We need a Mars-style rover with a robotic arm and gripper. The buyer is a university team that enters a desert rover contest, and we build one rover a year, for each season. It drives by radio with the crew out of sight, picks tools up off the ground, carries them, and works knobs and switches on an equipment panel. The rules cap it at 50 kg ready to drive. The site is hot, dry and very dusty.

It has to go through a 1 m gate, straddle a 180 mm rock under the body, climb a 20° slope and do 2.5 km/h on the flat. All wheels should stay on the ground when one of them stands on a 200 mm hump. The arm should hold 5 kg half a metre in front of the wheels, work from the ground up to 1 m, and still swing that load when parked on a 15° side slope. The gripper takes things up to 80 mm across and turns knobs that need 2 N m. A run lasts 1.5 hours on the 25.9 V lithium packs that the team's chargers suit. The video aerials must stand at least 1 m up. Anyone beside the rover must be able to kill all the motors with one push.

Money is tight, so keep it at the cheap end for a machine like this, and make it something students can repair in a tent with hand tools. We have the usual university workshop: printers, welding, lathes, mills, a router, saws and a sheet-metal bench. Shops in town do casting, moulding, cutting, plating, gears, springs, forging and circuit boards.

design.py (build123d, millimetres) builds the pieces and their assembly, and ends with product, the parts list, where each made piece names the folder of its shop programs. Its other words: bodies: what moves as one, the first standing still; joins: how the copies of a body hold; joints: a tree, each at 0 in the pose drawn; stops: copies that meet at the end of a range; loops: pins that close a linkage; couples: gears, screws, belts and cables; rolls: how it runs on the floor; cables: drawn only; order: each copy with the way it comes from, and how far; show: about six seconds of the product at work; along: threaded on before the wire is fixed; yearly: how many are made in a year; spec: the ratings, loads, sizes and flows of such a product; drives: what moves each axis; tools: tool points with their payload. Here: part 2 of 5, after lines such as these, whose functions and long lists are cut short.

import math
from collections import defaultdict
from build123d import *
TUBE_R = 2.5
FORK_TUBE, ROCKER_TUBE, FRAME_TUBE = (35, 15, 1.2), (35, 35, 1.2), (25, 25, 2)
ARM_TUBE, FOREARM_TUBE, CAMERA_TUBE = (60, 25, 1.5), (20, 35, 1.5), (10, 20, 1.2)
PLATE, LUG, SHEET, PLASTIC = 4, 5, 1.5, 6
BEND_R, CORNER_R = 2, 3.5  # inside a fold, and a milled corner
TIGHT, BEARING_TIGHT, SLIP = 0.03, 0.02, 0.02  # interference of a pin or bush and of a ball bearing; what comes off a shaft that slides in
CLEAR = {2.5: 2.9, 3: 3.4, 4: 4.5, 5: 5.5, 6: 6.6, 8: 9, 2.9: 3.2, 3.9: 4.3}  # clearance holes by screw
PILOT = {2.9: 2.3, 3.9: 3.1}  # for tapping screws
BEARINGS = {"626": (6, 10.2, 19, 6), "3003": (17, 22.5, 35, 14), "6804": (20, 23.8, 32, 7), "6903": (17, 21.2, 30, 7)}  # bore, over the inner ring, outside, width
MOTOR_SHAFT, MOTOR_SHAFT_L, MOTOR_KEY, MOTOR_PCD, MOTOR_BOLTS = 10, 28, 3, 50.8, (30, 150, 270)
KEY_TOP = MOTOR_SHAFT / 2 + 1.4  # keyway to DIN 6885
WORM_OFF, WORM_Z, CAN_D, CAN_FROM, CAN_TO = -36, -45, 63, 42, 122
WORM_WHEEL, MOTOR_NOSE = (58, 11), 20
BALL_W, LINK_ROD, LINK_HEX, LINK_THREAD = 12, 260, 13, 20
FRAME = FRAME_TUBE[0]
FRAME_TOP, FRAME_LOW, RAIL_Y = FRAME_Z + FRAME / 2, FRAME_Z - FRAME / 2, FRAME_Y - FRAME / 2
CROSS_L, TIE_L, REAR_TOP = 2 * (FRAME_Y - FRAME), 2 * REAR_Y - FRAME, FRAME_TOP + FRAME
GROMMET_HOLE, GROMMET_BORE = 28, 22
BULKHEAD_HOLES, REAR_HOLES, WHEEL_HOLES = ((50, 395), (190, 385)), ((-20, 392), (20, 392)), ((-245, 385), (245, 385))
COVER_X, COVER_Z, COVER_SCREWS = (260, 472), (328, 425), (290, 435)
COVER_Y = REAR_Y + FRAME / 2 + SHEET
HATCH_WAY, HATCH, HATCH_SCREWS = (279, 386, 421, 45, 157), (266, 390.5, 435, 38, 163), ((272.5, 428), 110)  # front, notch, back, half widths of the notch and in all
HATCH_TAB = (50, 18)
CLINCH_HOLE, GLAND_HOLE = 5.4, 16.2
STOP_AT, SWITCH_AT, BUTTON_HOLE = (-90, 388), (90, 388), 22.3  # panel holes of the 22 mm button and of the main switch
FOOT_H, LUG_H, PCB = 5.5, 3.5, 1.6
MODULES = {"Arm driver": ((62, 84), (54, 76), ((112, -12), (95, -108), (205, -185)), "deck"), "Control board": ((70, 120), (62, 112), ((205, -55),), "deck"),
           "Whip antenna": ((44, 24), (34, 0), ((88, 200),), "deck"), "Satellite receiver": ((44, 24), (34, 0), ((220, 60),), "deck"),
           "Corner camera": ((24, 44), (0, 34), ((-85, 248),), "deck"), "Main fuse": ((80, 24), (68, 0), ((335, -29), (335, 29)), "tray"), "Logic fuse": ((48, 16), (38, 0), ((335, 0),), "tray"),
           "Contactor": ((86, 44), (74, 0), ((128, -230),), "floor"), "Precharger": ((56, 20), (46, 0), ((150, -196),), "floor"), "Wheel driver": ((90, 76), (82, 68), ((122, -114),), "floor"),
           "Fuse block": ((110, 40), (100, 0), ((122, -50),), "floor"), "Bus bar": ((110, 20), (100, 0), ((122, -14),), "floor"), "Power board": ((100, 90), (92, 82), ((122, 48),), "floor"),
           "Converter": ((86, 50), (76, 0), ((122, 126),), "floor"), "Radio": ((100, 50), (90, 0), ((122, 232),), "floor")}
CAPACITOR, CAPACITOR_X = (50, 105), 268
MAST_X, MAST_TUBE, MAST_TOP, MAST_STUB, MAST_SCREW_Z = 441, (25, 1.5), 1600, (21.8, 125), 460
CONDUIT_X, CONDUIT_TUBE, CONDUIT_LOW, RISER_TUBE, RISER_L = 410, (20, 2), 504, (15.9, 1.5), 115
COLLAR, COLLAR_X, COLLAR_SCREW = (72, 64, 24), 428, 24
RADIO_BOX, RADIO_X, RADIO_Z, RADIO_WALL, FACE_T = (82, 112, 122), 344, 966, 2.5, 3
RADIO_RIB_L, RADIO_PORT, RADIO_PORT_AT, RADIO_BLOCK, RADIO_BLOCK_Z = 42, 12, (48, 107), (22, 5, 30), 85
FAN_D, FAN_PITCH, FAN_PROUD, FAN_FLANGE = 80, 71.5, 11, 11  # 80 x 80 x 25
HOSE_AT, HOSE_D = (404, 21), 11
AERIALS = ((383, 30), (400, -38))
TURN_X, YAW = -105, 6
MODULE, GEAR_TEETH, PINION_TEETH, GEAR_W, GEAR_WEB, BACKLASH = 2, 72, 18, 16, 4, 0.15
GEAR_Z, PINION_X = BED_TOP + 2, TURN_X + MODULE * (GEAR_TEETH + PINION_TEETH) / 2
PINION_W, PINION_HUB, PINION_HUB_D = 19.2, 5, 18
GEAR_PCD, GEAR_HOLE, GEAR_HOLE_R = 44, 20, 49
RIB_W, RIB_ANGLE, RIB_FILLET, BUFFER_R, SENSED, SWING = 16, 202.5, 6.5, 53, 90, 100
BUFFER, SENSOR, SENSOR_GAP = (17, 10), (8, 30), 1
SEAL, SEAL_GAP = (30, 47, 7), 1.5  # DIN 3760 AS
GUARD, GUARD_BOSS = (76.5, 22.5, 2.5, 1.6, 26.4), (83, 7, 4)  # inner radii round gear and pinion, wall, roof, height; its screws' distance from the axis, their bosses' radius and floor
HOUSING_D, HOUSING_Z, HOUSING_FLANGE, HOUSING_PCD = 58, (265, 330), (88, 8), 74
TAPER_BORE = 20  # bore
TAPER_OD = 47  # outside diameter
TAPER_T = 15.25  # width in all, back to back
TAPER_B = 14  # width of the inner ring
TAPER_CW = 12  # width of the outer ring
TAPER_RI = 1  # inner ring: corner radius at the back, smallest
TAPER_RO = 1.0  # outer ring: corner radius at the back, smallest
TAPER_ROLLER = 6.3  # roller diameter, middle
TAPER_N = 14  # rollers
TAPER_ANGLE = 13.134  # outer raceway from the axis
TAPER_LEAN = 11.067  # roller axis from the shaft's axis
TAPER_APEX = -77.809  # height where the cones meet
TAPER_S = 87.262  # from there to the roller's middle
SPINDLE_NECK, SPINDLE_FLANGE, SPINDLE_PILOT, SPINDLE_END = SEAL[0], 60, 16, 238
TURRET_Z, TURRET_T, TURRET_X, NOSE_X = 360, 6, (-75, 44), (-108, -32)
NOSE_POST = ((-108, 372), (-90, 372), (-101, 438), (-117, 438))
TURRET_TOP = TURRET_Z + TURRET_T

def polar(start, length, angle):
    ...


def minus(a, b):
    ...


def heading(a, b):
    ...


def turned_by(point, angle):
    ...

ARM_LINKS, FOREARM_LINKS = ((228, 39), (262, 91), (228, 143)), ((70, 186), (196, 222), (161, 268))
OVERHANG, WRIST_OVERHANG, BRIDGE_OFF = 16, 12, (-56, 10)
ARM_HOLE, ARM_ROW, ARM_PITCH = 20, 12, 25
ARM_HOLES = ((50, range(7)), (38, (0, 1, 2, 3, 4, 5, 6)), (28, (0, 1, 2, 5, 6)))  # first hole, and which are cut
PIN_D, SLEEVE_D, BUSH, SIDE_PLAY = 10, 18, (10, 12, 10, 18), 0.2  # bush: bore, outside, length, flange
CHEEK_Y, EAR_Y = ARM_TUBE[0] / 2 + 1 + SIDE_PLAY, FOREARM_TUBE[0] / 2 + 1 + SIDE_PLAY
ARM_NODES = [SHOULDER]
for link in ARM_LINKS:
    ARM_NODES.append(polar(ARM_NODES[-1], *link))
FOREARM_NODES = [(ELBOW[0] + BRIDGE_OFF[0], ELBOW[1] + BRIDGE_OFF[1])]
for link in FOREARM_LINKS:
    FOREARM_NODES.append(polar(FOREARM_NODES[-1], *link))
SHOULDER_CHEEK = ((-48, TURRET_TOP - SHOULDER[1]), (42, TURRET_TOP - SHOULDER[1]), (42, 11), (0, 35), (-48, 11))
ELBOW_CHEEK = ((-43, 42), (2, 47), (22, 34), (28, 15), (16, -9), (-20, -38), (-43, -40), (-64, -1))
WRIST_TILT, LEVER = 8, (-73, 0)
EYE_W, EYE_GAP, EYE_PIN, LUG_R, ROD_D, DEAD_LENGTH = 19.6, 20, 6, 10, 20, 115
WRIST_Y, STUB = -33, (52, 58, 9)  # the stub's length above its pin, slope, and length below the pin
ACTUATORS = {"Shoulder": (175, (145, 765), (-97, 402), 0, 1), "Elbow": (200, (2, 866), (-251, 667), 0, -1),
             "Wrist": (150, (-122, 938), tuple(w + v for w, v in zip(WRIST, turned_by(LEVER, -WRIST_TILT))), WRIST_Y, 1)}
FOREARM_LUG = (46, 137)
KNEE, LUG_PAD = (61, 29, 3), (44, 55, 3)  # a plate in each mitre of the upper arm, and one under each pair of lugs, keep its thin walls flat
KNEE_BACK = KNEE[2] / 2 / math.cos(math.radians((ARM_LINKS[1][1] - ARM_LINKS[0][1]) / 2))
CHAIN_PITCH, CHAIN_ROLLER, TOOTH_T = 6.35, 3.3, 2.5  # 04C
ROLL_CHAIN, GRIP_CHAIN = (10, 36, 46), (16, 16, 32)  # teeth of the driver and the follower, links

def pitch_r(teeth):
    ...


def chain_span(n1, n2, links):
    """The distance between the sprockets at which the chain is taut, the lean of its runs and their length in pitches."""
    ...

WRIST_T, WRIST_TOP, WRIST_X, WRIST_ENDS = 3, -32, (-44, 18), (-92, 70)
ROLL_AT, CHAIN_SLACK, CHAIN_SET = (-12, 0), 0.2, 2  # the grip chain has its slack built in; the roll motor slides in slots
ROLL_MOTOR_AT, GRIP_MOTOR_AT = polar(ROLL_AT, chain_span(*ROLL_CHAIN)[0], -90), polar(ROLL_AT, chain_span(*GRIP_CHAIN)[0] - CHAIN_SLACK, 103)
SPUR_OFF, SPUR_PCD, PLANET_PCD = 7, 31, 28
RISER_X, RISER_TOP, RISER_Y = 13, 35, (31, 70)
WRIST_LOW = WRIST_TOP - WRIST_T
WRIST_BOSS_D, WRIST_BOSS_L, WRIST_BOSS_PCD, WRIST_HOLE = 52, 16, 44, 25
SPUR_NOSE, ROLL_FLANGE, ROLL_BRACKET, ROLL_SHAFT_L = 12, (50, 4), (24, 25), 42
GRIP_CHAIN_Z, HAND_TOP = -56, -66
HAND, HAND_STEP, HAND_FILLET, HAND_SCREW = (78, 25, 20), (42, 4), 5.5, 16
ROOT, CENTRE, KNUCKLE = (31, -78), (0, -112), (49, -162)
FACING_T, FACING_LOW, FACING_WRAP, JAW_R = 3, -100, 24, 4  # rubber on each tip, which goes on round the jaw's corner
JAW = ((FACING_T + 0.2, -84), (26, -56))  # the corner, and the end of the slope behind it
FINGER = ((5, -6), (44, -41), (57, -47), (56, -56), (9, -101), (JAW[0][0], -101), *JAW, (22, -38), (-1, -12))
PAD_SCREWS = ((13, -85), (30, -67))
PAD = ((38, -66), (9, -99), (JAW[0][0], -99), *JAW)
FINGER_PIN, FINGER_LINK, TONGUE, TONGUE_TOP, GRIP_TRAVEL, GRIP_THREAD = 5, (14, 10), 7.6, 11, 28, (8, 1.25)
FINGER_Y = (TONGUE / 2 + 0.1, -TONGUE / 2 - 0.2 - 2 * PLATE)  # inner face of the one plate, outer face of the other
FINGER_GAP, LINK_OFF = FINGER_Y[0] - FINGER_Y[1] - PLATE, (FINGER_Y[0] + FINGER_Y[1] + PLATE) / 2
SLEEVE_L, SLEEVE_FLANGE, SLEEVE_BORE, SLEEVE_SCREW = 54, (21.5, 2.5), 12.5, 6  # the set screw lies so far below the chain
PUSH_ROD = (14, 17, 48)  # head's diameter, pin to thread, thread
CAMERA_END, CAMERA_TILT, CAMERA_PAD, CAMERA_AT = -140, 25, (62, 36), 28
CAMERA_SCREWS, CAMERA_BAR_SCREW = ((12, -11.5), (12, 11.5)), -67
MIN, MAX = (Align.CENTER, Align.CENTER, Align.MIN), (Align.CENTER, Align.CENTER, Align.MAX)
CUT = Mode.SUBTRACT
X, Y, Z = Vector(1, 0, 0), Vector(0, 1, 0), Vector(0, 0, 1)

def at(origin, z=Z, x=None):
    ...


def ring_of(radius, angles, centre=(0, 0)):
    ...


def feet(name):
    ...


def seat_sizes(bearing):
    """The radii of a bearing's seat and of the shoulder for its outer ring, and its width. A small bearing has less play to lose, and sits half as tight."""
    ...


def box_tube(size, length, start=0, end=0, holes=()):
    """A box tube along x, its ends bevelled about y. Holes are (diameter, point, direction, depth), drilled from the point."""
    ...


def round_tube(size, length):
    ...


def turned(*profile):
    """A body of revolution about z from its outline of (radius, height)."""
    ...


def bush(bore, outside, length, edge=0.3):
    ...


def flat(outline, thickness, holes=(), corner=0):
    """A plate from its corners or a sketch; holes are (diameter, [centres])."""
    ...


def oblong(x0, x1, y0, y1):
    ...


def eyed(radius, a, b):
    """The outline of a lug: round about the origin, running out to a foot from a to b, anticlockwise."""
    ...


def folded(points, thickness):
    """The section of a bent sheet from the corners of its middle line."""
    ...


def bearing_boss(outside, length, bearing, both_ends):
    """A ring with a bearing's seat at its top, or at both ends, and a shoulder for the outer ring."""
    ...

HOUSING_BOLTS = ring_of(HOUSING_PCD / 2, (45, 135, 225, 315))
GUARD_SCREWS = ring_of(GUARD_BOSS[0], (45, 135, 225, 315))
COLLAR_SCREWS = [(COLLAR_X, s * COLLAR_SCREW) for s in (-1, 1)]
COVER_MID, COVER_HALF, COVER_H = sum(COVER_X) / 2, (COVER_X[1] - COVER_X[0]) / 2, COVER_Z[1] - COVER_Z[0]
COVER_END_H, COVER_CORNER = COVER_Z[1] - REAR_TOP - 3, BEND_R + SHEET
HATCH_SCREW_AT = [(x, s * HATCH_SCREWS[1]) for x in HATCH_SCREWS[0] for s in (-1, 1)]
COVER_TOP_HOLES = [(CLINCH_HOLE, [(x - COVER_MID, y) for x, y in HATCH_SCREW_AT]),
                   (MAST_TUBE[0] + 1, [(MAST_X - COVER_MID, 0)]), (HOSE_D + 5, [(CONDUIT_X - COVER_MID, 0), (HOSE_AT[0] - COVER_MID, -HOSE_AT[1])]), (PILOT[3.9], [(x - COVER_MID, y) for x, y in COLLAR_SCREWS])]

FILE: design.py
def round_the_mast(front, notch, back, inner, outer):
    """The outline of the hatch, or of its opening, from the cover's middle."""
    half = ((notch, inner), (back, inner), (back, outer), (front, outer))
    with BuildSketch() as outline:
        Polygon(*[(x - COVER_MID, y) for x, y in (*half, *[(x, -y) for x, y in reversed(half)])], align=None)
        fillet(outline.vertices(), 3)
    return outline.sketch


HATCH_FRONT, HATCH_HOLES = HATCH[0] - COVER_MID, [(x - COVER_MID, y) for x, y in HATCH_SCREW_AT]


def make_battery_hatch():  # lifted by its tab; the packs and their fuses come out here, and the mast stays up
    upright_x = HATCH_FRONT - BEND_R - SHEET / 2
    with BuildPart() as hatch:
        add(flat(round_the_mast(*HATCH), SHEET, [(CLEAR[4], HATCH_HOLES)]))
        with BuildSketch(Plane.XZ):
            add(folded([(HATCH_FRONT + 5, SHEET / 2), (upright_x, SHEET / 2), (upright_x, HATCH_TAB[1])], SHEET))
        extrude(amount=HATCH_TAB[0] / 2, both=True)
        fillet(hatch.edges().filter_by(Axis.X).group_by(Axis.Z)[-1], 5)
    return hatch.part


def make_battery_cover():
    """Upside down: the outside of its top lies on z = 0, and +y is the near side."""
    with BuildPart() as cover:
        for plane, half, high, long in ((Plane.YZ, COVER_Y, COVER_H, COVER_HALF), (Plane.XZ, COVER_HALF, COVER_END_H, COVER_Y)):
            with BuildSketch(plane):
                add(folded([(SHEET / 2 - half, high), (SHEET / 2 - half, SHEET / 2), (half - SHEET / 2, SHEET / 2), (half - SHEET / 2, high)], SHEET))
            extrude(amount=long - COVER_CORNER, both=True)
        extrude(round_the_mast(*HATCH_WAY), amount=SHEET, both=True, mode=CUT)
        for d, centres in COVER_TOP_HOLES:
            with Locations(*centres):
                Cylinder(d / 2, 6, mode=CUT)
        with Locations(*[at((x - COVER_MID, 0, COVER_Z[1] - FRAME_TOP - FRAME / 2), Y) for x in COVER_SCREWS]):
            Cylinder(CLEAR[3.9] / 2, 3 * COVER_Y, mode=CUT)
        with Locations(*[at((-COVER_HALF, -y, COVER_Z[1] - z), X) for y, z in REAR_HOLES]):
            Cylinder(GROMMET_HOLE / 2, 6, mode=CUT)
        with Locations(*[at((COVER_HALF, -y, COVER_Z[1] - z), X) for y, z in (STOP_AT, SWITCH_AT)]):
            Cylinder(BUTTON_HOLE / 2, 6, mode=CUT)
    return cover.part


def bare_board(name):
    x, y = MODULES[name][0]
    return flat(oblong(-x / 2, x / 2, -y / 2, y / 2), PCB, [(CLEAR[2.9], feet(name))])


def make_power_board():
    return bare_board("Power board")


def make_control_board():
    return bare_board("Control board")


# ================================================================ Mast
MAST_LOW = REAR_TOP + 6
RADIO_RIB = (RADIO_BOX[1] / 2 + 4, RADIO_BOX[2] / 2)
FAN_SCREWS = ring_of(FAN_PITCH / math.sqrt(2), (45, 135, 225, 315))
RADIO_CLAMPS = (18, RADIO_BOX[2] - 18)
MAST_HOLES = [(CLEAR[4], MAST_SCREW_Z), *[(PILOT[3.9], RADIO_Z + z) for z in RADIO_CLAMPS]]
CONDUIT_L = RADIO_Z + 10 - CONDUIT_LOW


def make_mast():
    with BuildPart() as mast:
        add(round_tube(MAST_TUBE, MAST_TOP - MAST_LOW))
        for d, z in MAST_HOLES:
            with Locations(at((0, 0, z - MAST_LOW), X)):
                Cylinder(d / 2, 20, align=MIN, mode=CUT)
    return mast.part


def make_conduit():
    return round_tube(CONDUIT_TUBE, CONDUIT_L)


def make_conduit_foot():
    return round_tube(RISER_TUBE, RISER_L)


def make_mast_collar():
    with BuildPart() as collar:
        with BuildSketch():
            RectangleRounded(*COLLAR[:2], 5)
        extrude(amount=COLLAR[2])
        chamfer(collar.edges().group_by(Axis.Z)[-1], 1.5)
        with Locations((MAST_X - COLLAR_X, 0, COLLAR[2])):
            Hole(MAST_TUBE[0] / 2 + 0.2)
        with Locations((CONDUIT_X - COLLAR_X, 0, COLLAR[2])):
            CounterBoreHole(6, RISER_TUBE[0] / 2 + 0.1, COLLAR[2] - 4)
        with Locations(*[(0, y, COLLAR[2]) for _, y in COLLAR_SCREWS]):
            CounterBoreHole(CLEAR[3.9] / 2, 4.5, COLLAR[2] - 6)
        with Locations((HOSE_AT[0] - COLLAR_X, HOSE_AT[1], COLLAR[2])):
            Hole(HOSE_D / 2 + 0.5)
    return collar.part


def make_radio_box():
    """Open toward -x, with two eyes for the mast."""
    deep, wide, high = RADIO_BOX
    mast, conduit = MAST_X - RADIO_X, CONDUIT_X - RADIO_X
    with BuildPart() as box:
        with BuildSketch(Plane.YZ):
            with Locations((0, high / 2)):
                RectangleRounded(wide, high, 4)
        extrude(amount=deep)
        with Locations(*[at((0, s * RADIO_RIB[0], RADIO_RIB[1]), X) for s in (-1, 1)]):
            Cylinder(6, RADIO_RIB_L, align=MIN)
        with Locations((deep - RADIO_BLOCK[0] / 2, 0, RADIO_BLOCK_Z)):
            Box(RADIO_BLOCK[0], wide + 2 * RADIO_BLOCK[1], RADIO_BLOCK[2])
        with Locations((RADIO_PORT_AT[0], -wide / 2, RADIO_PORT_AT[1])):
            Box(RADIO_PORT + 8, 2 * RADIO_WALL, RADIO_PORT + 8)
            Box(RADIO_PORT, 4 * RADIO_WALL, RADIO_PORT, mode=CUT)
        with Locations(*[(mast, 0, z) for z in RADIO_CLAMPS]):
            Cylinder(MAST_TUBE[0] / 2 + 4.5, 20)
            Cylinder(MAST_TUBE[0] / 2 + 0.15, 20, mode=CUT)
        with BuildSketch(Plane.YZ):
            with Locations((0, high / 2)):
                RectangleRounded(wide - 2 * RADIO_WALL, high - 2 * RADIO_WALL, 2)
        extrude(amount=deep - RADIO_WALL, mode=CUT)
        with Locations((conduit, 0, 0)):
            Cylinder(CONDUIT_TUBE[0] / 2 + 4, 13, align=MIN)
            Cylinder(CONDUIT_TUBE[0] / 2 + 0.1, 10, align=MIN, mode=CUT)
            Cylinder(CONDUIT_TUBE[0] / 2 - 2, 13, align=MIN, mode=CUT)
        with Locations(*[at((0, s * RADIO_RIB[0], RADIO_RIB[1]), X) for s in (-1, 1)]):
            Cylinder(CLEAR[3] / 2, RADIO_RIB_L, align=MIN, mode=CUT)
        with Locations(*[at((mast, 0, z), X) for z in RADIO_CLAMPS]):
            Cylinder(CLEAR[3.9] / 2, 20, align=MIN, mode=CUT)
        with Locations(*[(x - RADIO_X, y, high) for x, y in AERIALS]):
            Cylinder(3.3, 8, mode=CUT)  # SMA socket
        with Locations(*[(deep, s * 38, 25 + 12 * k) for s in (-1, 1) for k in range(5)]):
            Box(8, 22, 5, mode=CUT)  # air outlets
        with Locations((HOSE_AT[0] - RADIO_X, HOSE_AT[1], 0)):
            Cylinder(HOSE_D / 2 + 0.5, 8, mode=CUT)
    return box.part


def make_radio_face():
    _, wide, high = RADIO_BOX
    with BuildSketch() as outline:
        RectangleRounded(wide, high, 4)
        with Locations((-RADIO_RIB[0], 0), (RADIO_RIB[0], 0)):
            Circle(6)
    return flat(outline.sketch, FACE_T, [(FAN_D + 0.6, [(0, 0)]), (CLEAR[3], [(-RADIO_RIB[0], 0), (RADIO_RIB[0], 0)]), (CLEAR[3.9], FAN_SCREWS)])


# ================================================================ Turntable
GEAR_BOLTS = ring_of(GEAR_PCD / 2, (45, 135, 225, 315))
GEAR_HOLES = ring_of(GEAR_HOLE_R, range(0, 360, 45))
GEAR_TOP, GEAR_RIM, GEAR_HUB = GEAR_Z + GEAR_W, 63, 30
CONE_TOP, CONE_LOW, COLLAR_LOW = HOUSING_Z[1] - SEAL[2] - SEAL_GAP, HOUSING_Z[0] + SEAL[2] + SEAL_GAP, HOUSING_Z[0] - 2


def involute(teeth):
    """The outline of a spur gear with a tooth on +x."""
    pitch = MODULE * teeth / 2
    base, root, tip = pitch * math.cos(math.radians(20)), pitch - 1.25 * MODULE, pitch + MODULE
    unwound = lambda r: math.tan(math.acos(base / r)) - math.acos(base / r)
    half = lambda r: math.degrees((math.pi * MODULE / 2 - BACKLASH) / 2 / pitch + unwound(pitch) - unwound(max(r, base)))
    start = max(base, root)
    with BuildSketch() as outline:
        with BuildLine():
            for k in range(teeth):
                point = lambda r, s, k=k: polar((0, 0), r, 360 * k / teeth + s * half(r))
                for s in (-1, 1):
                    ThreePointArc(point(start, s), point((start + tip) / 2, s), point(tip, s))
                    if root < start:
                        Line(point(root, s), point(start, s))
                Line(point(tip, -1), point(tip, 1))
                Line(point(root, 1), point(root, -1, k + 1))
        make_face()
    return outline.sketch


def gear_relief():  # from below, all round but for the rib
    with BuildSketch() as relief:
        Circle(GEAR_RIM)
        Circle(GEAR_HUB, mode=CUT)
        Rectangle(2 * GEAR_RIM, RIB_W, rotation=RIB_ANGLE, align=(Align.MIN, Align.CENTER), mode=CUT)
        fillet(relief.edges().filter_by(GeomType.LINE).vertices(), RIB_FILLET)
    return relief.sketch


def make_turntable_gear():
    relief = gear_relief()
    with BuildPart() as gear:
        add(flat(involute(GEAR_TEETH), GEAR_W, [(SPINDLE_NECK, [(0, 0)]), (6, GEAR_BOLTS), (GEAR_HOLE, GEAR_HOLES)]))
        extrude(relief, amount=GEAR_W - GEAR_WEB, dir=Z, mode=CUT)
    return gear.part


def gear_guard(side):
    """Half of a hood over the turntable's gear and pinion. It stands on z = 0, with the gear's axis at the origin."""
    (gear, pinion, wall, roof, high), (_, boss, floor_t), off = GUARD, GUARD_BOSS, PINION_X - TURN_X
    with BuildPart() as guard:
        with BuildSketch():
            Circle(gear + wall)
            with Locations((off, 0)):
                Circle(pinion + wall)
            with Locations(*GUARD_SCREWS):
                Circle(boss)
        extrude(amount=high, dir=Z)
        with BuildSketch():
            Circle(gear)
            with Locations((off, 0)):
                Circle(pinion)
        extrude(amount=high - roof, dir=Z, mode=CUT)
        Cylinder(SPINDLE_FLANGE / 2 + 2, 3 * high, mode=CUT)
        with Locations(*[(x, y, high) for x, y in GUARD_SCREWS]):
            CounterBoreHole(CLEAR[4] / 2, 4.5, high - floor_t)
        split(bisect_by=Plane((0, side * 0.1, 0), z_dir=(0, side, 0)))
    return guard.part


def make_near_guard():
    return gear_guard(-1)


def make_far_guard():
    return gear_guard(1)


def make_pinion():
    with BuildPart() as pinion:
        add(flat(involute(PINION_TEETH), PINION_W))
        Cylinder(PINION_HUB_D / 2, PINION_HUB, align=MAX)
        Cylinder(MOTOR_SHAFT / 2, 3 * PINION_W, mode=CUT)
        with Locations((KEY_TOP / 2, 0, 0)):
            Box(KEY_TOP, MOTOR_KEY, 3 * PINION_W, mode=CUT)
    return pinion.part


def make_spindle_housing():  # packed with grease; each bore holds a cup, and a seal outside it
    (low, top), R, (flange, thick), cup = HOUSING_Z, HOUSING_D / 2, HOUSING_FLANGE, TAPER_OD / 2 - TIGHT
    upper, lower = CONE_TOP - TAPER_T, CONE_LOW + TAPER_T
    with BuildPart() as housing:
        add(turned((cup + 0.5, low), (R - 0.5, low), (R, low + 0.5), (R, FRAME_TOP - thick), (flange / 2, FRAME_TOP - thick), (flange / 2, FRAME_TOP), (R, FRAME_TOP), (R, top - 0.5),
                   (R - 0.5, top), (cup + 0.5, top), (cup, top - 0.5), (cup, upper), (cup - 3, upper), (cup - 3, lower), (cup, lower), (cup, low + 0.5)))
        with Locations(*[(x, y, FRAME_TOP) for x, y in HOUSING_BOLTS]):
            Cylinder(CLEAR[5] / 2, thick, align=MAX, mode=CUT)
    return housing.part


def make_spindle_spacer():  # between the cones, and faced at assembly until they run without play
    return bush(20.2, 25, CONE_TOP - CONE_LOW - 2 * TAPER_B)


def make_seal_collar():  # the lower seal runs on it
    return bush(TAPER_BORE + 0.05, SEAL[0], CONE_LOW - COLLAR_LOW, 1)


def make_spindle():  # the upper cone is tight on it, and the lower one slides on and is clamped by the nut; the upper seal runs on its neck
    neck, r, seat, top = SPINDLE_NECK / 2 - 0.02, (TAPER_BORE - SLIP) / 2, (TAPER_BORE + BEARING_TIGHT) / 2, TURRET_TOP - 1
    with BuildPart() as spindle:
        add(turned((0, SPINDLE_END), (7, SPINDLE_END), (8, SPINDLE_END + 1), (8, COLLAR_LOW + 2), (r - 0.6, COLLAR_LOW + 2), (r, COLLAR_LOW + 2.6), (r, CONE_TOP - TAPER_T - 1),
                   (seat, CONE_TOP - TAPER_T), (seat, CONE_TOP), (neck - 1, CONE_TOP), (neck, CONE_TOP + 2), (neck, GEAR_TOP), (SPINDLE_FLANGE / 2, GEAR_TOP), (SPINDLE_FLANGE / 2, TURRET_Z),
                   (SPINDLE_PILOT / 2, TURRET_Z), (SPINDLE_PILOT / 2, top - 0.5), (SPINDLE_PILOT / 2 - 0.5, top), (0, top)))
        with Locations(*[(x, y, TURRET_Z) for x, y in GEAR_BOLTS]):
            Cylinder(CLEAR[6] / 2, TURRET_Z - GEAR_TOP, align=MAX, mode=CUT)
    return spindle.part


def make_turret_plate():
    wide = CHEEK_Y + PLATE + 2
    return flat(oblong(*TURRET_X, -wide, wide), TURRET_T, [(SPINDLE_PILOT + 0.2, [(0, 0)]), (CLEAR[6], GEAR_BOLTS)], 3)


NOSE = ((*ARM_TUBE[:2], 2), NOSE_X[1] - NOSE_X[0], 0, 0, ())


def make_turret_nose():
    return box_tube(*NOSE)


def make_nose_post():
    return flat(NOSE_POST, PLATE, corner=4)


def make_shoulder_cheek():
    return flat(SHOULDER_CHEEK, PLATE, [(PIN_D, [(0, 0)])], 1.5)


def lug(a, b, radius=LUG_R):
    return flat(eyed(radius, a, b), LUG, [(EYE_PIN, [(0, 0)])])


def make_nose_lug():
    foot = TURRET_TOP + ARM_TUBE[1] - ACTUATORS["Shoulder"][2][1]
    return lug((-9, foot), (36, foot))


# ================================================================ Upper arm and forearm
def bevels(links, k):
    """The mitres at both ends of one tube of a cranked link."""
    return (links[k][1] - links[k - 1][1]) / 2 if k else 0, (links[k][1] - links[k + 1][1]) / 2 if k < len(links) - 1 else 0


def arm_holes(k):
    first, which = ARM_HOLES[k]
    return [((OVERHANG if k == 0 else -KNEE_BACK) + first + n * ARM_PITCH, ARM_ROW * (-1) ** n) for n in which]


def arm_tube(k):
    length = ARM_LINKS[k][0] - KNEE_BACK + (-KNEE_BACK if k == 1 else OVERHANG)
    sleeve = [(SLEEVE_D, ((OVERHANG, 0, length - OVERHANG)[k], ARM_TUBE[0] / 2, 0), -Y, ARM_TUBE[0] + 2)] if k != 1 else []
    return ARM_TUBE, length, *bevels(ARM_LINKS, k), sleeve


def pierced_arm_tube(k):
    with BuildPart() as tube:
        add(box_tube(*arm_tube(k)))
        with Locations(*arm_holes(k)):
            Cylinder(ARM_HOLE / 2, 2 * ARM_TUBE[1], mode=CUT)
    return tube.part


def make_lower_arm_tube():
    return pierced_arm_tube(0)


def make_middle_arm_tube():
    return pierced_arm_tube(1)


def make_top_arm_tube():
    return pierced_arm_tube(2)


def make_knee_plate():
    return flat(oblong(-KNEE[1] / 2, KNEE[1] / 2, -KNEE[0] / 2, KNEE[0] / 2), KNEE[2], corner=3)


def make_lug_pad():
    return flat(oblong(-LUG_PAD[0] / 2, LUG_PAD[0] / 2, -LUG_PAD[1] / 2, LUG_PAD[1] / 2), LUG_PAD[2], corner=3)


def make_arm_sleeve():
    return bush(BUSH[1], SLEEVE_D - 0.1, ARM_TUBE[0])


def make_wrist_sleeve():
    return bush(BUSH[1], SLEEVE_D - 0.1, FOREARM_TUBE[0])


def beside(nodes, links, k, point):
    """A point as seen from one tube of a cranked link: along it, and to its left."""
    return turned_by(minus(point, nodes[k]), -links[k][1])


SHOULDER_PIN, ELBOW_PIN = (beside(ARM_NODES, ARM_LINKS, k, ACTUATORS[name][1]) for k, name in ((1, "Shoulder"), (2, "Elbow")))
SHOULDER_FOOT, ELBOW_FOOT = (ARM_TUBE[1] / 2 + LUG_PAD[2] - pin[1] for pin in (SHOULDER_PIN, ELBOW_PIN))
ELBOW_SLOPE = math.radians(180 - ARM_LINKS[2][1])  # the elbow's lug lies level
LUG_PADS = {1: SHOULDER_PIN[0] + 4.5, 2: ELBOW_PIN[0] + ELBOW_FOOT / math.tan(ELBOW_SLOPE)}


def make_shoulder_lug():
    return lug((-11, SHOULDER_FOOT), (20, SHOULDER_FOOT))


def make_elbow_lug():
    return lug(*[(ELBOW_FOOT / math.tan(ELBOW_SLOPE) + s * LUG_R / math.sin(ELBOW_SLOPE), ELBOW_FOOT) for s in (-1, 1)])


def make_elbow_cheek():
    return flat(ELBOW_CHEEK, PLATE, [(PIN_D, [(0, 0)])], 4)


STUB_PIN = beside(FOREARM_NODES, FOREARM_LINKS, 0, ACTUATORS["Wrist"][1])
BRIDGE = (FOREARM_TUBE, 2 * CHEEK_Y, 0, 0, [(6, (CHEEK_Y, FOREARM_TUBE[0] / 2, 0), -Y, FOREARM_TUBE[0] + 2)])
STUB_TUBE = ((FOREARM_TUBE[1], FOREARM_TUBE[0], FOREARM_TUBE[2]), STUB[0] + STUB[2], 0, 0, [(EYE_PIN, (STUB[2], FOREARM_TUBE[1] / 2, 0), -Y, FOREARM_TUBE[1] + 2)])
STUB_NOTCH = (22, FOREARM_TUBE[1] - 2 * TUBE_R - 4)
STUB_NOTCH_Y = WRIST_Y + (FOREARM_TUBE[0] + FOREARM_TUBE[1]) / 2 + 2.5


def forearm_tube(k):
    length = FOREARM_LINKS[k][0] + (k == 2) * WRIST_OVERHANG
    holes = ([(EYE_PIN, STUB_PIN)], [], [(SLEEVE_D, (FOREARM_LINKS[2][0], 0))])[k]
    return FOREARM_TUBE, length, *bevels(FOREARM_LINKS, k), [(d, (x, FOREARM_TUBE[0] / 2, z), -Y, FOREARM_TUBE[0] + 2) for d, (x, z) in holes]


def make_forearm_root():
    return box_tube(*forearm_tube(0))


def make_forearm_tube():
    return box_tube(*forearm_tube(1))


def make_forearm_end():
    return box_tube(*forearm_tube(2))


def make_elbow_bridge():
    return box_tube(*BRIDGE)


def make_actuator_stub():
    with BuildPart() as stub:
        add(box_tube(*STUB_TUBE))
        with BuildSketch():
            with Locations((0, STUB_NOTCH_Y)):
                RectangleRounded(2 * STUB_NOTCH[0], STUB_NOTCH[1], CORNER_R)
        extrude(amount=FOREARM_TUBE[0], both=True, mode=CUT)
    return stub.part


def make_forearm_lug():
    with BuildSketch() as outline:
        with Locations((FOREARM_LUG[0] / 2, 0)):
            SlotCenterToCenter(FOREARM_LUG[0], 2 * LUG_R)
    return flat(outline.sketch, LUG, [(EYE_PIN, [(0, 0)])])


def hinge_pin(half):
    """A headed pin through two cheeks, tapped M6 for the screw that keeps it."""
    r, length = PIN_D / 2 - 0.015, 2 * (half + PLATE) + 0.2
    return turned((0, -3), (7, -3), (7.5, -2.5), (7.5, 0), (r, 0), (r, length - 0.5), (r - 0.5, length), (3, length), (3, length - 12), (2.5, length - 12), (2.5, length - 16), (0, length - 17.5))


def make_arm_pin():
    return hinge_pin(CHEEK_Y)


def make_wrist_pin():
    return hinge_pin(EAR_Y)


# ================================================================ Wrist and gripper
SPUR_AT = (ROLL_MOTOR_AT[0] + SPUR_OFF, ROLL_MOTOR_AT[1])
SPUR_BOLTS, PLANET_BOLTS = ring_of(SPUR_PCD / 2, (30, 90, 270, 330), SPUR_AT), ring_of(PLANET_PCD / 2, (45, 135, 225, 315), GRIP_MOTOR_AT)
HAND_BOLTS = [(i * HAND_SCREW, j * HAND_SCREW) for i in (-1, 1) for j in (-1, 1)]
WRIST_BOLTS = ring_of(WRIST_BOSS_PCD / 2, (15, 165, 195, 345))  # between the ears, where a driver reaches them
CAMERA_BAR = (CAMERA_TUBE, RISER_X - CAMERA_END, -CAMERA_TILT, 0, [(PILOT[2.9], (CAMERA_BAR_SCREW - CAMERA_END, -CAMERA_TUBE[0] / 2, 0), Y, CAMERA_TUBE[0] / 2)])
CAMERA_POST = (CAMERA_TUBE, RISER_TOP - CAMERA_TUBE[1] - WRIST_TOP, 0, 0, [(3, (20, CAMERA_TUBE[0] / 2, 0), -Y, 4)])  # takes a knock on the camera off the riser
RISER_SECTION = [(RISER_X - WRIST_T / 2, WRIST_TOP), (RISER_X - WRIST_T / 2, RISER_TOP - WRIST_T / 2), (WRIST_X[0], RISER_TOP - WRIST_T / 2)]
RISER_R, RISER_HOLES = 4, [(22.2, [GRIP_MOTOR_AT]), (CLEAR[3], PLANET_BOLTS)]
GRIP_SHAFT_TOP, GRIP_SHAFT_END, GRIP_SOCKET = RISER_TOP - 6, GRIP_CHAIN_Z - 2, 16
GRIP_FLAT = (3.3, 10)  # from the axis, and its length


def make_wrist_plate():
    with BuildSketch() as outline:
        Polygon(*oblong(*WRIST_X, *WRIST_ENDS), align=None)
        fillet(outline.vertices(), 3)
        for d, centres in ((SPUR_NOSE + 0.3, [ROLL_MOTOR_AT]), (CLEAR[3], SPUR_BOLTS)):
            with Locations(*centres):
                SlotCenterToCenter(CHAIN_SET, d, 90, mode=CUT)
    with BuildPart() as plate:
        add(flat(outline.sketch, WRIST_T, [(WRIST_HOLE, [ROLL_AT]), (10, [GRIP_MOTOR_AT])]))
        with Locations(*[(ROLL_AT[0] + x, ROLL_AT[1] + y, WRIST_T) for x, y in WRIST_BOLTS]):
            CounterSinkHole(CLEAR[4] / 2, 4.5, counter_sink_angle=90)
    return plate.part


def make_wrist_boss():  # screwed under the plate, which shuts its bearing in
    with BuildPart() as boss:
        add(bearing_boss(WRIST_BOSS_D, WRIST_BOSS_L, "3003", False))
        with Locations(*WRIST_BOLTS):
            Cylinder(2, WRIST_BOSS_L, align=MIN, mode=CUT)
    return boss.part


ROLL_BOLTS = [minus(p, ROLL_MOTOR_AT) for p in SPUR_BOLTS]

def make_roll_bracket():  # centred on the roll motor's nose, it carries the shaft in a bearing next to the chain
    (s, land, width), (flange, thick), (body, long), nose = seat_sizes("626"), ROLL_FLANGE, ROLL_BRACKET, SPUR_NOSE / 2
    with BuildPart() as bracket:
        add(turned((s + 0.4, -long), (body / 2 - 0.4, -long), (body / 2, 0.4 - long), (body / 2, -thick), (flange / 2, -thick), (flange / 2, 0), (nose + 0.4, 0), (nose, -0.4),
                   (nose, width + 2 - long), (land, width + 2 - long), (land, width - long), (s, width - long), (s, 0.4 - long)))
        with Locations(*ROLL_BOLTS):
            Cylinder(CLEAR[3] / 2, thick, align=MAX, mode=CUT)
    return bracket.part


def make_wrist_ear():
    return flat(eyed(12, (-30, WRIST_TOP), (10, WRIST_TOP)), PLATE, [(PIN_D, [(0, 0)])])


def make_wrist_lever():
    return lug(minus((WRIST_X[0], WRIST_TOP), LEVER), minus((WRIST_X[0] + 20, WRIST_TOP), LEVER), 8)


def make_motor_riser():
    with BuildPart() as riser:
        with BuildSketch(Plane.XZ.offset(-RISER_Y[1])):
            with BuildLine():
                FilletPolyline(*RISER_SECTION, radius=RISER_R + WRIST_T / 2)
            trace(line_width=WRIST_T)
        extrude(amount=RISER_Y[1] - RISER_Y[0])
        for d, centres in RISER_HOLES:
            with Locations(*[(x, y, RISER_TOP) for x, y in centres]):
                Cylinder(d / 2, 3 * WRIST_T, mode=CUT)
    return riser.part


def make_camera_bar():
    return box_tube(*CAMERA_BAR)


def make_camera_post():
    return box_tube(*CAMERA_POST)


def make_camera_pad():
    return flat(oblong(0, CAMERA_PAD[0], -CAMERA_PAD[1] / 2, CAMERA_PAD[1] / 2), PLATE, [(CLEAR[4], [(CAMERA_AT + x, y) for x, y in CAMERA_SCREWS])], 3)


def make_grip_shaft():  # carries the raised motor's drive down through the plate
    top, end = GRIP_SHAFT_TOP, GRIP_SHAFT_END
    with BuildPart() as shaft:
        add(turned((0, end), (3.5, end), (3.98, end + 0.5), (3.98, top - 22), (8, top - 22), (8, top - 0.4), (7.6, top), (4.3, top), (4, top - 0.3), (4, top - GRIP_SOCKET), (0, top - GRIP_SOCKET - 2.4)))
        with Locations(at((0, 0, top - 7), X)):
            Cylinder(2, 10, align=MIN, mode=CUT)
        with Locations((GRIP_FLAT[0], 0, end)):
            Box(2, 8, GRIP_FLAT[1], align=(Align.MIN, Align.CENTER, Align.MIN), mode=CUT)
    return shaft.part


HAND_SEAT, HAND_LAND, HAND_RING = seat_sizes("3003")
GRIP_SLEEVE_D, SLEEVE_GROOVE = BEARINGS["3003"][0], HAND_TOP - HAND_RING - WRIST_LOW
CIRCLIP = (16.2, 1.1, 1)  # DIN 471 17 x 1: its groove's diameter and width, and its thickness
SLEEVE_FLAT = (8, GRIP_CHAIN_Z - SLEEVE_SCREW - WRIST_LOW, 6)  # from the axis, its middle and its length
ROD_TOP = CENTRE[1] + sum(PUSH_ROD[1:])
SLEEVE_THREAD = ROD_TOP - GRIP_TRAVEL - WRIST_LOW + SLEEVE_L  # with the gripper wide open, the washer on the rod's top lands on the thread's upper end
WRIST_SPACER_L = WRIST_LOW - HAND_RING - GRIP_CHAIN_Z - TOOTH_T / 2


def make_wrist_spacer():  # between the wrist's bearing and the sleeve's sprocket
    return bush(GRIP_SLEEVE_D + 0.1, 22, WRIST_SPACER_L)


def make_grip_sleeve():  # turns in the wrist, carries the hand and is the push rod's nut
    r, t, g, bore, (flange, thick) = (GRIP_SLEEVE_D - SLIP) / 2, GRIP_THREAD[0] / 2, SLEEVE_GROOVE, SLEEVE_BORE / 2, SLEEVE_FLANGE
    with BuildPart() as sleeve:
        add(turned((bore, thick), (flange / 2, thick), (flange / 2, 0), (r, 0), (r, g), (CIRCLIP[0] / 2, g), (CIRCLIP[0] / 2, g - CIRCLIP[1]), (r, g - CIRCLIP[1]), (r, 0.5 - SLEEVE_L),
                   (r - 0.5, -SLEEVE_L), (t, -SLEEVE_L), (t, SLEEVE_THREAD - SLEEVE_L), (bore, SLEEVE_THREAD - SLEEVE_L)))
        with Locations((SLEEVE_FLAT[0], 0, SLEEVE_FLAT[1])):
            Box(2, 8, SLEEVE_FLAT[2], align=(Align.MIN, Align.CENTER, Align.CENTER), mode=CUT)
    return sleeve.part


def make_push_rod():  # takes the fingers' side load in bending; greased, and tapped M4 at its top for the stop washer's screw
    head, neck, thread = PUSH_ROD
    top = neck + thread
    with BuildPart() as rod:
        add(turned((0, -7), (head / 2 - 0.5, -7), (head / 2, -6.5), (head / 2, neck), (4, neck), (4, top - 0.8), (3.2, top),
                   (2, top), (2, top - 11), (1.65, top - 11), (1.65, top - 14), (0, top - 15)))
        with Locations((0, TONGUE / 2 + 5, TONGUE_TOP), (0, -TONGUE / 2 - 5, TONGUE_TOP)):
            Box(20, 10, 20, align=MAX, mode=CUT)
        Cylinder(FINGER_PIN / 2 + 0.025, head, rotation=(90, 0, 0), mode=CUT)
    return rod.part


FORK_SLOT, FORK_SLOT_L = FINGER_LINK[1] + 0.2, HAND[0] - HAND_STEP[0]


def hand_outline():
    (long, wide, _), square = HAND, HAND_STEP[0]
    with BuildSketch() as outline:
        RectangleRounded(square, square, 2)
        Rectangle(long, wide)
        fillet(outline.vertices().filter_by(lambda v: math.isclose(abs(v.X), square / 2) and math.isclose(abs(v.Y), wide / 2)), HAND_FILLET)
    return outline.sketch


def make_hand_block():
    """Its top lies on z = 0. The roll sprocket shuts its bearing in."""
    (long, wide, high), (square, drop), outline = HAND, HAND_STEP, hand_outline()
    with BuildPart() as block:
        extrude(outline, amount=high, dir=-Z)
        with Locations(*[(s * (square + long) / 2, 0, 0) for s in (-1, 1)]):
            Box(long, square, drop, align=MAX, mode=CUT)
        with BuildSketch():
            with Locations(*[(s * long / 2, s * LINK_OFF) for s in (-1, 1)]):
                RectangleRounded(FORK_SLOT_L, FORK_SLOT, CORNER_R)
        extrude(amount=-high, mode=CUT)
        Cylinder(HAND_LAND, high, align=MAX, mode=CUT)
        Cylinder(HAND_SEAT, HAND_RING, align=MAX, mode=CUT)
        with Locations(*HAND_BOLTS):
            Cylinder(1.5, high, align=MAX, mode=CUT)
        with Locations(*[at((s * ROOT[0], 0, ROOT[1] - HAND_TOP), Y) for s in (-1, 1)]):
            Cylinder(FINGER_PIN / 2, wide, mode=CUT)
    return block.part


def sprocket_outline(teeth, phase=0):
    r, seat = pitch_r(teeth), CHAIN_ROLLER / 2 + 0.08
    with BuildSketch() as outline:
        Circle(r + 1.8)
        with PolarLocations(r, teeth, phase):
            Circle(seat, mode=CUT)
            Polygon((-0.7, -1.57), (2.6, -3.1), (2.6, 3.1), (-0.7, 1.57), align=None, mode=CUT)
    return outline.sketch


def chain_pins(n1, n2, links):
    """The driver turns about the origin and the follower on +x; the pins step clockwise from the top of the driver."""
    span, lean, run = chain_span(n1, n2, links)
    wrap, pins = n2 * (0.5 - lean / 180), []
    for s in range(links):
        if s < run:
            pins.append(polar(polar((0, 0), pitch_r(n1), 90 - lean), s * CHAIN_PITCH, -lean))
        elif s < run + wrap:
            pins.append(polar((span, 0), pitch_r(n2), 90 - lean - (s - run) * 360 / n2))
        elif s < 2 * run + wrap:
            pins.append(polar(polar((span, 0), pitch_r(n2), lean - 90), (s - run - wrap) * CHAIN_PITCH, 180 + lean))
        else:
            pins.append(polar((0, 0), pitch_r(n1), lean - 90 - (s - 2 * run - wrap) * 360 / n1))
    return pins


def chain_phases(chain, motor):
    """Where the chain lies on the wrist, and the angle of a roller's seat on its driver and on its follower."""
    _, lean, run = chain_span(*chain)
    turn = heading(motor, ROLL_AT)
    return turn, turn + 90 - lean, turn + 90 - lean + run * 360 / chain[1]


def make_roll_sprocket():
    return flat(sprocket_outline(ROLL_CHAIN[1], chain_phases(ROLL_CHAIN, ROLL_MOTOR_AT)[2]), TOOTH_T, [(2 * HAND_LAND, [(0, 0)]), (CLEAR[3], HAND_BOLTS)])


def at_the_jaw(vertex):
    return math.dist((vertex.X, vertex.Y), JAW[0]) < 0.1


def make_finger_plate():
    knuckle = minus(KNUCKLE, CENTRE)
    with BuildSketch() as outline:
        Polygon(*reversed(FINGER), align=None)
        Polygon((-6, -5), (-1, -12), (44, -41), (6, 5), align=None)
        Circle(8)
        fillet(outline.vertices().filter_by(at_the_jaw), JAW_R)
    return flat(outline.sketch, PLATE, [(FINGER_PIN, [(0, 0), knuckle]), (CLEAR[3], PAD_SCREWS)])


def make_finger_pad():
    with BuildSketch() as outline:
        Polygon(*reversed(PAD), align=None)
        fillet(outline.vertices().filter_by(lambda v: not at_the_jaw(v)), 1.5)
        fillet(outline.vertices().filter_by(at_the_jaw), JAW_R)
    return flat(outline.sketch, FINGER_GAP, [(CLEAR[3], PAD_SCREWS)])


FACING_W, JAW_ANGLE = FINGER_Y[0] + PLATE - FINGER_Y[1], 90 - heading(*JAW)


def make_finger_facing():
    """In the finger plate's coordinates."""
    corner = polar(JAW[0], FACING_T / 2 / math.cos(math.radians(JAW_ANGLE / 2)), 180 - JAW_ANGLE / 2)
    end = polar(polar(JAW[0], FACING_WRAP, 90 - JAW_ANGLE), FACING_T / 2, 180 - JAW_ANGLE)
    with BuildPart() as facing:
        with BuildSketch():
            with BuildLine():
                FilletPolyline((corner[0], FACING_LOW), corner, end, radius=JAW_R + FACING_T / 2)
            trace(line_width=FACING_T)
        extrude(amount=FACING_W, dir=Z)
    return facing.part


FINGER_LINK_L = math.dist(ROOT, KNUCKLE)


def make_finger_link():
    with BuildSketch() as outline:
        with Locations((FINGER_LINK_L / 2, 0)):
            SlotCenterToCenter(FINGER_LINK_L, FINGER_LINK[0])
    return flat(outline.sketch, FINGER_LINK[1], [(FINGER_PIN + 0.05, [(0, 0), (FINGER_LINK_L, 0)])])


# ================================================================ Standard parts
HEADS = {"ISO4762": {2.5: (4.5, 2.5), 3: (5.5, 3), 4: (7, 4), 5: (8.5, 5), 6: (10, 6), 8: (13, 8)}, "ISO7380": {3: (5.7, 1.65), 4: (7.6, 2.2), 6: (10.5, 3.3), 8: (14, 4.4)},
         "TAPPING": {2.9: (5.5, 2.4), 3.9: (7.4, 3.2)}}
NUTS = {3: (5.5, 2.4, 4), 4: (7, 3.2, 5), 5: (8, 4.7, 6.2), 6: (10, 5.2, 7), 8: (13, 6.8, 9.2), 16: (24, 14.8, 19.6)}  # across flats, hexagon, overall
SHOULDER_SCREWS = {5: (4, 8, 9, 4), 6: (5, 9.5, 10, 4.5)}  # thread and its length, head and its height


def socketed(body, top, across):
    with BuildPart() as screw:
        add(body)
        with BuildSketch(Plane.XY.offset(top)):
            RegularPolygon(across / 2, 6, major_radius=False)
        extrude(amount=-across / 2, mode=CUT)
    return screw.part


def screw(kind, d, length):
    r, tip = d / 2, [(0, -length), (0.4 * d, -length), (d / 2, 0.1 * d - length)]
    if kind == "ISO10642":
        return socketed(turned(*tip, (r, -0.62 * d), (1.12 * d, 0), (0, 0)), 0, 2 * d / 3)
    if kind == "ROD":
        return turned(*tip, (r, 0), (0, 0))
    if kind == "ISO4026":
        return socketed(turned(*tip, (r, 0), (0, 0)), 0, r)
    head, high = HEADS[kind][d]
    if kind == "ISO4762":
        return socketed(turned(*tip, (r, 0), (head / 2, 0), (head / 2, 0.9 * high), (head / 2 - 0.1 * high, high), (0, high)), high, 0.8 * d)
    if kind == "ISO7380":
        return socketed(turned(*tip, (r, 0), (head / 2, 0), (head / 2, 0.15 * high), (0.4 * head, 0.65 * high), (0.22 * head, high), (0, high)), high, 0.6 * d)
    with BuildPart() as tapping:
        add(turned((0, -length), (0.4, -length), (r, 0.8 * d - length), (r, 0), (head / 2, 0), (head / 2, 0.58 * high), (0.33 * head, high), (0, high)))
        with Locations((0, 0, high), Location((0, 0, high), (0, 0, 90))):
            Box(d, d / 5, high, mode=CUT)
    return tapping.part


def nut(d, thin=False):
    across, high, overall = NUTS[d]
    with BuildPart() as body:
        with BuildSketch():
            RegularPolygon(across / 2, 6, major_radius=False)
        extrude(amount=d / 2 if thin else high)
        if not thin:
            with Locations((0, 0, high)):
                Cone(0.47 * across, 0.4 * across, overall - high, align=MIN)
        Cylinder(d / 2, overall, align=MIN, mode=CUT)
    return body.part


def washer(bore, outside, thickness):
    return round_tube((outside, (outside - bore) / 2), thickness)


def shoulder_screw(d, length):
    """To ISO 7379, with the underside of the head on z = 0."""
    thread, long, head, high = SHOULDER_SCREWS[d]
    r, end = d / 2 - 0.01, -length - long
    return socketed(turned((0, end), (0.4 * thread, end), (thread / 2, end + 0.5), (thread / 2, -length), (r, -length), (r, 0), (head / 2, 0), (head / 2, high - 0.5), (head / 2 - 0.5, high), (0, high)), high, d / 2)


def spring_pin(d, length):
    """To ISO 8752, as it sits in its hole, from z = 0 down; its slot lies in the line of the load."""
    r = d / 2
    with BuildPart() as pin:
        add(turned((r - 1, -length), (r - 0.5, -length), (r, 1 - length), (r, -1), (r - 0.5, 0), (r - 1, 0)))
        with Locations((r, 0, 0)):
            Box(d, 0.6, length, align=MAX, mode=CUT)
    return pin.part


def hexagon(across, high, bore):
    with BuildSketch() as outline:
        RegularPolygon(across / 2, 6, major_radius=False)
    return flat(outline.sketch, high, [(bore, [(0, 0)])])


def flanged_bush(bore, outside, length, flange):
    R = (outside + TIGHT) / 2  # sold over size
    return turned((bore / 2 + 0.015, 1 - length), (R - 0.3, 1 - length), (R, 1.8 - length), (R, 0), (flange / 2, 0), (flange / 2, 1), (bore / 2 + 0.015, 1))


def inner_ring(name):
    bore, over, _, width = BEARINGS[name]
    return bush(bore, over, width)


def outer_ring(name):
    _, over, outside, width = BEARINGS[name]
    return turned((over / 2 + 0.05, 0.3), (outside / 2 - 2, 0.3), (outside / 2 - 2, 0), (outside / 2 - 0.3, 0), (outside / 2, 0.3), (outside / 2, width - 0.3),
                  (outside / 2 - 0.3, width), (outside / 2 - 2, width), (outside / 2 - 2, width - 0.3), (over / 2 + 0.05, width - 0.3))


def make_taper_outer_ring():
    slope = math.tan(math.radians(TAPER_ANGLE))
    with BuildPart() as ring:
        Cylinder(TAPER_OD / 2, TAPER_CW, align=(Align.CENTER, Align.CENTER, Align.MIN))
        fillet(ring.edges().filter_by(GeomType.CIRCLE).sort_by(Axis.Z)[0], TAPER_RO)
        Cone(0.04 - TAPER_APEX * slope, 0.04 + (TAPER_CW - TAPER_APEX) * slope, TAPER_CW, align=(Align.CENTER, Align.CENTER, Align.MIN), mode=Mode.SUBTRACT)
    return ring.part


def make_taper_inner_ring():
    half = math.radians(TAPER_ANGLE - TAPER_LEAN)  # the roller's own taper
    slope = math.tan(math.radians(TAPER_LEAN) - half)
    long = 0.68 * TAPER_B
    low, high = TAPER_T - 0.87 * TAPER_B, TAPER_T - 0.19 * TAPER_B  # the raceway lies between two ribs
    r_low, r_high = (low - TAPER_APEX) * slope + 0.05, (high - TAPER_APEX) * slope + 0.05
    cage = (TAPER_BORE + TAPER_OD) / 4 + 0.2 * TAPER_ROLLER
    flare = 0.41 * TAPER_B * math.tan(math.radians(TAPER_LEAN))
    with BuildPart() as ring:
        with Locations((0, 0, (low + high) / 2)):
            Cone(cage - flare, cage + flare, 0.82 * TAPER_B)
            Cone(cage - flare - 0.12 * TAPER_ROLLER, cage + flare - 0.12 * TAPER_ROLLER, 0.82 * TAPER_B, mode=Mode.SUBTRACT)
        with Locations(*[Rot(0, 0, 360 * k / TAPER_N) * Pos(0, 0, TAPER_APEX) * Rot(0, TAPER_LEAN, 0) * Pos(0, 0, TAPER_S) for k in range(TAPER_N)]):
            Cone((TAPER_S - long / 2) * math.tan(half), (TAPER_S + long / 2) * math.tan(half), long)
        with BuildSketch(Plane.XZ):
            Polygon((TAPER_BORE / 2, TAPER_T - TAPER_B), (r_low + 0.12 * TAPER_ROLLER, TAPER_T - TAPER_B), (r_low + 0.12 * TAPER_ROLLER, low), (r_low, low), (r_high, high),
                    (r_high + 0.35 * TAPER_ROLLER, high), (r_high + 0.35 * TAPER_ROLLER, TAPER_T), (TAPER_BORE / 2, TAPER_T), align=None)
        revolve(axis=Axis.Z)
        fillet(ring.edges().filter_by(GeomType.CIRCLE).group_by(Axis.Z)[-1].sort_by(SortBy.RADIUS)[0], TAPER_RI)
    return ring.part


def make_rod_end():
    """M8, male: the ball's bore runs along y and the stud points down."""
    with BuildPart() as body:
        Cylinder(12, 9, rotation=(90, 0, 0))
        fillet(body.edges().filter_by(GeomType.CIRCLE), 1.3)
        add(turned((0, -42), (3.1, -42), (4, -41), (4, -17), (4.4, -13), (4.4, -10), (0, -10)))
        Sphere(7.97, mode=CUT)
    return body.part


def make_rod_end_ball():
    with BuildPart() as ball:
        Sphere(7.94)
        Box(16, BALL_W, 16, mode=Mode.INTERSECT)
        Cylinder(4, BALL_W, rotation=(90, 0, 0), mode=CUT)
    return ball.part


def make_circlip():
    r = CIRCLIP[0] / 2
    with BuildPart() as clip:
        with BuildSketch():
            with Locations((-0.5, 0)):
                Circle(r + 1.8)
            with Locations((r + 1.3, 3.4), (r + 1.3, -3.4)):
                Circle(1.9)
                Circle(0.85, mode=CUT)
            Circle(r, mode=CUT)
            with Locations((r, 0)):
                Rectangle(10, 3.3, mode=CUT)
        extrude(amount=CIRCLIP[2])
    return clip.part


def make_buffer():
    """A cap for the head of an M8 socket screw."""
    R, high, (head, deep) = BUFFER[0] / 2, BUFFER[1], HEADS["ISO4762"][8]
    return turned((head / 2 - 0.2, 0), (R, 0), (R, high - 0.5), (R - 0.5, high), (0, high), (0, deep), (head / 2 - 0.2, deep))


def make_shaft_seal():
    """The air side lies on z = 0, with its dust lip; the sprung lip faces the grease."""
    r, R, w = SEAL[0] / 2, SEAL[1] / 2, SEAL[2]
    return turned((R - 0.6, 0), (R, 0.7), (R, w - 0.7), (R - 0.6, w), (R - 2.2, w), (R - 2.2, 2), (r + 2, 2), (r + 2, 4), (r + 2.8, 4.6), (r + 2.2, w - 0.4), (r + 1.6, w - 0.4),
                  (r, 5), (r + 1.4, 1.5), (r, 0.7), (r, 0.3), (r + 1.5, 0))


def make_mast_cap():
    r = MAST_TUBE[0] / 2
    return turned((r - 3, -12), (r - MAST_TUBE[1] + 0.05, -11), (r - MAST_TUBE[1] + 0.05, 0), (r, 0), (r - 1, 4), (0, 5), (0, 2), (r - 3, 2))


def grommet(panel):
    r, R, h = GROMMET_BORE / 2, GROMMET_HOLE / 2, panel / 2
    return turned((r, -h - 2), (R + 2, -h - 2), (R + 3, -h), (R, -h), (R, h), (R + 3, h), (R + 2, h + 2), (r, h + 2))


def make_cable_gland():
    """M16 with a long thread, which points to -z."""
    with BuildPart() as gland:
        add(turned((0, -15), (8, -15), (8, 6), (9.4, 6), (9.4, 18), (7, 23), (0, 23)))
        add(hexagon(19, 4.5, 12))
        Cylinder(5, 50, mode=CUT)
    return gland.part


def make_clinch_nut():
    return turned((2, -0.9), (CLINCH_HOLE / 2, -0.9), (CLINCH_HOLE / 2, 0), (3.95, 0), (3.95, 2), (2, 2))


def cable_tie(outline):  # it also goes round the cables that run beside the tube
    """Drawn tight round a section, with its head at the side."""
    box = outline.bounding_box()
    with BuildPart() as tie:
        with BuildSketch():
            add(outline)
            offset(amount=1.3)
            with Locations((box.max.X + 2, box.max.Y - 8)):
                Rectangle(4, 6)
            add(outline, mode=CUT)
        extrude(amount=2.4, both=True)
    return tie.part


def make_arm_tie():
    return cable_tie(RectangleRounded(*ARM_TUBE[:2], TUBE_R))


def make_rocker_tie():
    return cable_tie(RectangleRounded(*ROCKER_TUBE[:2], TUBE_R))


def make_capacitor_tie():
    with BuildSketch() as bundle:
        RectangleRounded(*ROCKER_TUBE[:2], TUBE_R)
        with Locations((0, (ROCKER_TUBE[1] + CAPACITOR[0]) / 2)):
            Circle(CAPACITOR[0] / 2)
        Polygon((-17.5, -15), (17.5, -15), (24.8, 39.3), (-24.8, 39.3), align=None)
    with BuildPart() as tie:
        with BuildSketch():
            add(bundle.sketch)
            offset(amount=1.3)
            add(bundle.sketch, mode=CUT)
        extrude(amount=2.4, both=True)
    return tie.part


def chain(n1, n2, links):
    pins = chain_pins(n1, n2, links)
    with BuildPart() as loop:
        with BuildSketch(Plane.XY.offset(1.55), Plane.XY.offset(-3.2)):
            with Locations(*pins):
                Circle(2.9)
            with Locations(*[Location(((a[0] + b[0]) / 2, (a[1] + b[1]) / 2), heading(a, b)) for a, b in zip(pins, pins[1:] + pins[:1])]):
                Rectangle(CHAIN_PITCH, 4)
        extrude(amount=1.65)
        with Locations(*pins):
            Cylinder(CHAIN_ROLLER / 2, 7.6)
    return loop.part


def sprocket(teeth, bore, hub, long, screw_z):
    """Bought, with a hub on +z and an M3 set screw toward +x; the teeth's middle lies on z = 0."""
    land = min(hub / 2 - 0.5, bore / 2 + 2.5)
    with BuildPart() as wheel:
        extrude(sprocket_outline(teeth), amount=TOOTH_T / 2, both=True)
        add(turned((0, 0), (hub / 2, 0), (hub / 2, long - 1), (land, long), (0, long)))
        Cylinder(bore / 2, 3 * long, mode=CUT)
        with Locations(at((0, 0, screw_z), X)):
            Cylinder(1.5, hub, align=MIN, mode=CUT)
    return wheel.part


# ================================================================ Bought units
def make_worm_case():
    """The three bosses end on z = 0, the shaft points to +z and the can to +y."""
    with BuildPart() as case:
        with Locations((0, 0, -24)):
            Cylinder(36, 28, align=MAX)
        fillet(case.edges().group_by(Axis.Z)[-1], 5)
        with Locations((0, 0, -52)):
            Cylinder(33, 4, align=MAX)
            Cylinder(12, 8, align=MAX)
        with Locations(*ring_of(MOTOR_PCD / 2, MOTOR_BOLTS)):
            Cylinder(7, 26, align=MAX)
        with Locations((0, 0, -2)):
            Cylinder(MOTOR_NOSE / 2 - SLIP, 24, align=MAX)
        with Locations(*[Rot(0, 0, a) * Pos(19, 0, -22) for a in range(30, 390, 60)]):
            Box(24, 3, 8)
        with Locations(at((WORM_OFF, CAN_FROM, WORM_Z), Y)):
            Cylinder(12, 68, align=MAX)
            Cylinder(CAN_D / 2, 5, align=MAX)
        with Locations(*ring_of(MOTOR_PCD / 2, MOTOR_BOLTS)):
            Cylinder(3, 14, align=MAX, mode=CUT)
        Cylinder(MOTOR_SHAFT / 2 + 0.02, 45, align=MAX, mode=CUT)
        with Locations((0, 0, WORM_Z)):
            Cylinder(WORM_WHEEL[0] / 2 + 1, WORM_WHEEL[1] + 0.1, mode=CUT)
    return case.part


def make_worm_can():
    r, long = CAN_D / 2, CAN_TO - CAN_FROM
    return turned((0, 0), (r, 0), (r, long - 6), (r - 2, long - 2), (r - 8, long), (14, long), (14, long + 4), (10, long + 5), (10, long + 11), (8, long + 13), (0, long + 13))


def make_worm_shaft():  # with its key
    with BuildPart() as shaft:
        r = MOTOR_SHAFT / 2 - 0.01
        add(turned((0, WORM_Z), (r, WORM_Z), (r, 2.5), (7, 2.5), (7, 4), (r, 4), (r, MOTOR_SHAFT_L - 0.5), (4.5, MOTOR_SHAFT_L), (2, MOTOR_SHAFT_L), (2, MOTOR_SHAFT_L - 12), (0, MOTOR_SHAFT_L - 12)))
        with Locations((0, 0, WORM_Z)):
            Cylinder(WORM_WHEEL[0] / 2, WORM_WHEEL[1])
        with Locations((KEY_TOP - 0.2 - MOTOR_KEY / 2, 0, 17.5)):
            Box(MOTOR_KEY, MOTOR_KEY - 0.02, 15)
    return shaft.part


def actuator_body(name):
    """The rear pin lies along y at the origin, the rod points to +z and the motor lies at -x."""
    end = ACTUATORS[name][0] + DEAD_LENGTH - 27
    with BuildPart() as body:
        for z0, z1, less in ((20, 31.6, 0), (31.6, 32.4, 1.4), (32.4, 66, 0), (66, 70, -1)):
            with BuildSketch(Plane.XY.offset(z0)):
                with Locations((-19, 0)):
                    RectangleRounded(76 - less, 39 - less, 13)
            extrude(amount=z1 - z0)
        fillet(body.edges().group_by(Axis.Z)[0], 3)
        with BuildSketch(Plane.XZ):
            Circle(LUG_R - 0.5)
            Rectangle(2 * LUG_R - 1, 21, align=(Align.CENTER, Align.MIN))
            Circle(EYE_PIN / 2 + 0.03, mode=CUT)
        extrude(amount=EYE_W / 2, both=True)
        with BuildSketch(Plane.XY.offset(70)):
            with Locations((-1, 0)):
                RectangleRounded(36, 30, 13)
        extrude(amount=end - 70)
        with Locations((-19, 15, 70), (-19, -15, 70)):
            Cylinder(2.8, 2.5, align=MIN)
        with Locations((-44, 0, 21)):
            Cylinder(5, 6, align=MAX)  # cable gland
        with Locations((0, 0, 70)):
            Cylinder(ROD_D / 2 + 0.05, end, align=MIN, mode=CUT)
    return body.part


def make_actuator_motor():
    return turned((0, 0), (18, 0), (18, 66), (17.4, 66), (17.4, 67), (18, 67), (18, 70), (16, 72), (6, 72), (6, 75), (0, 75))
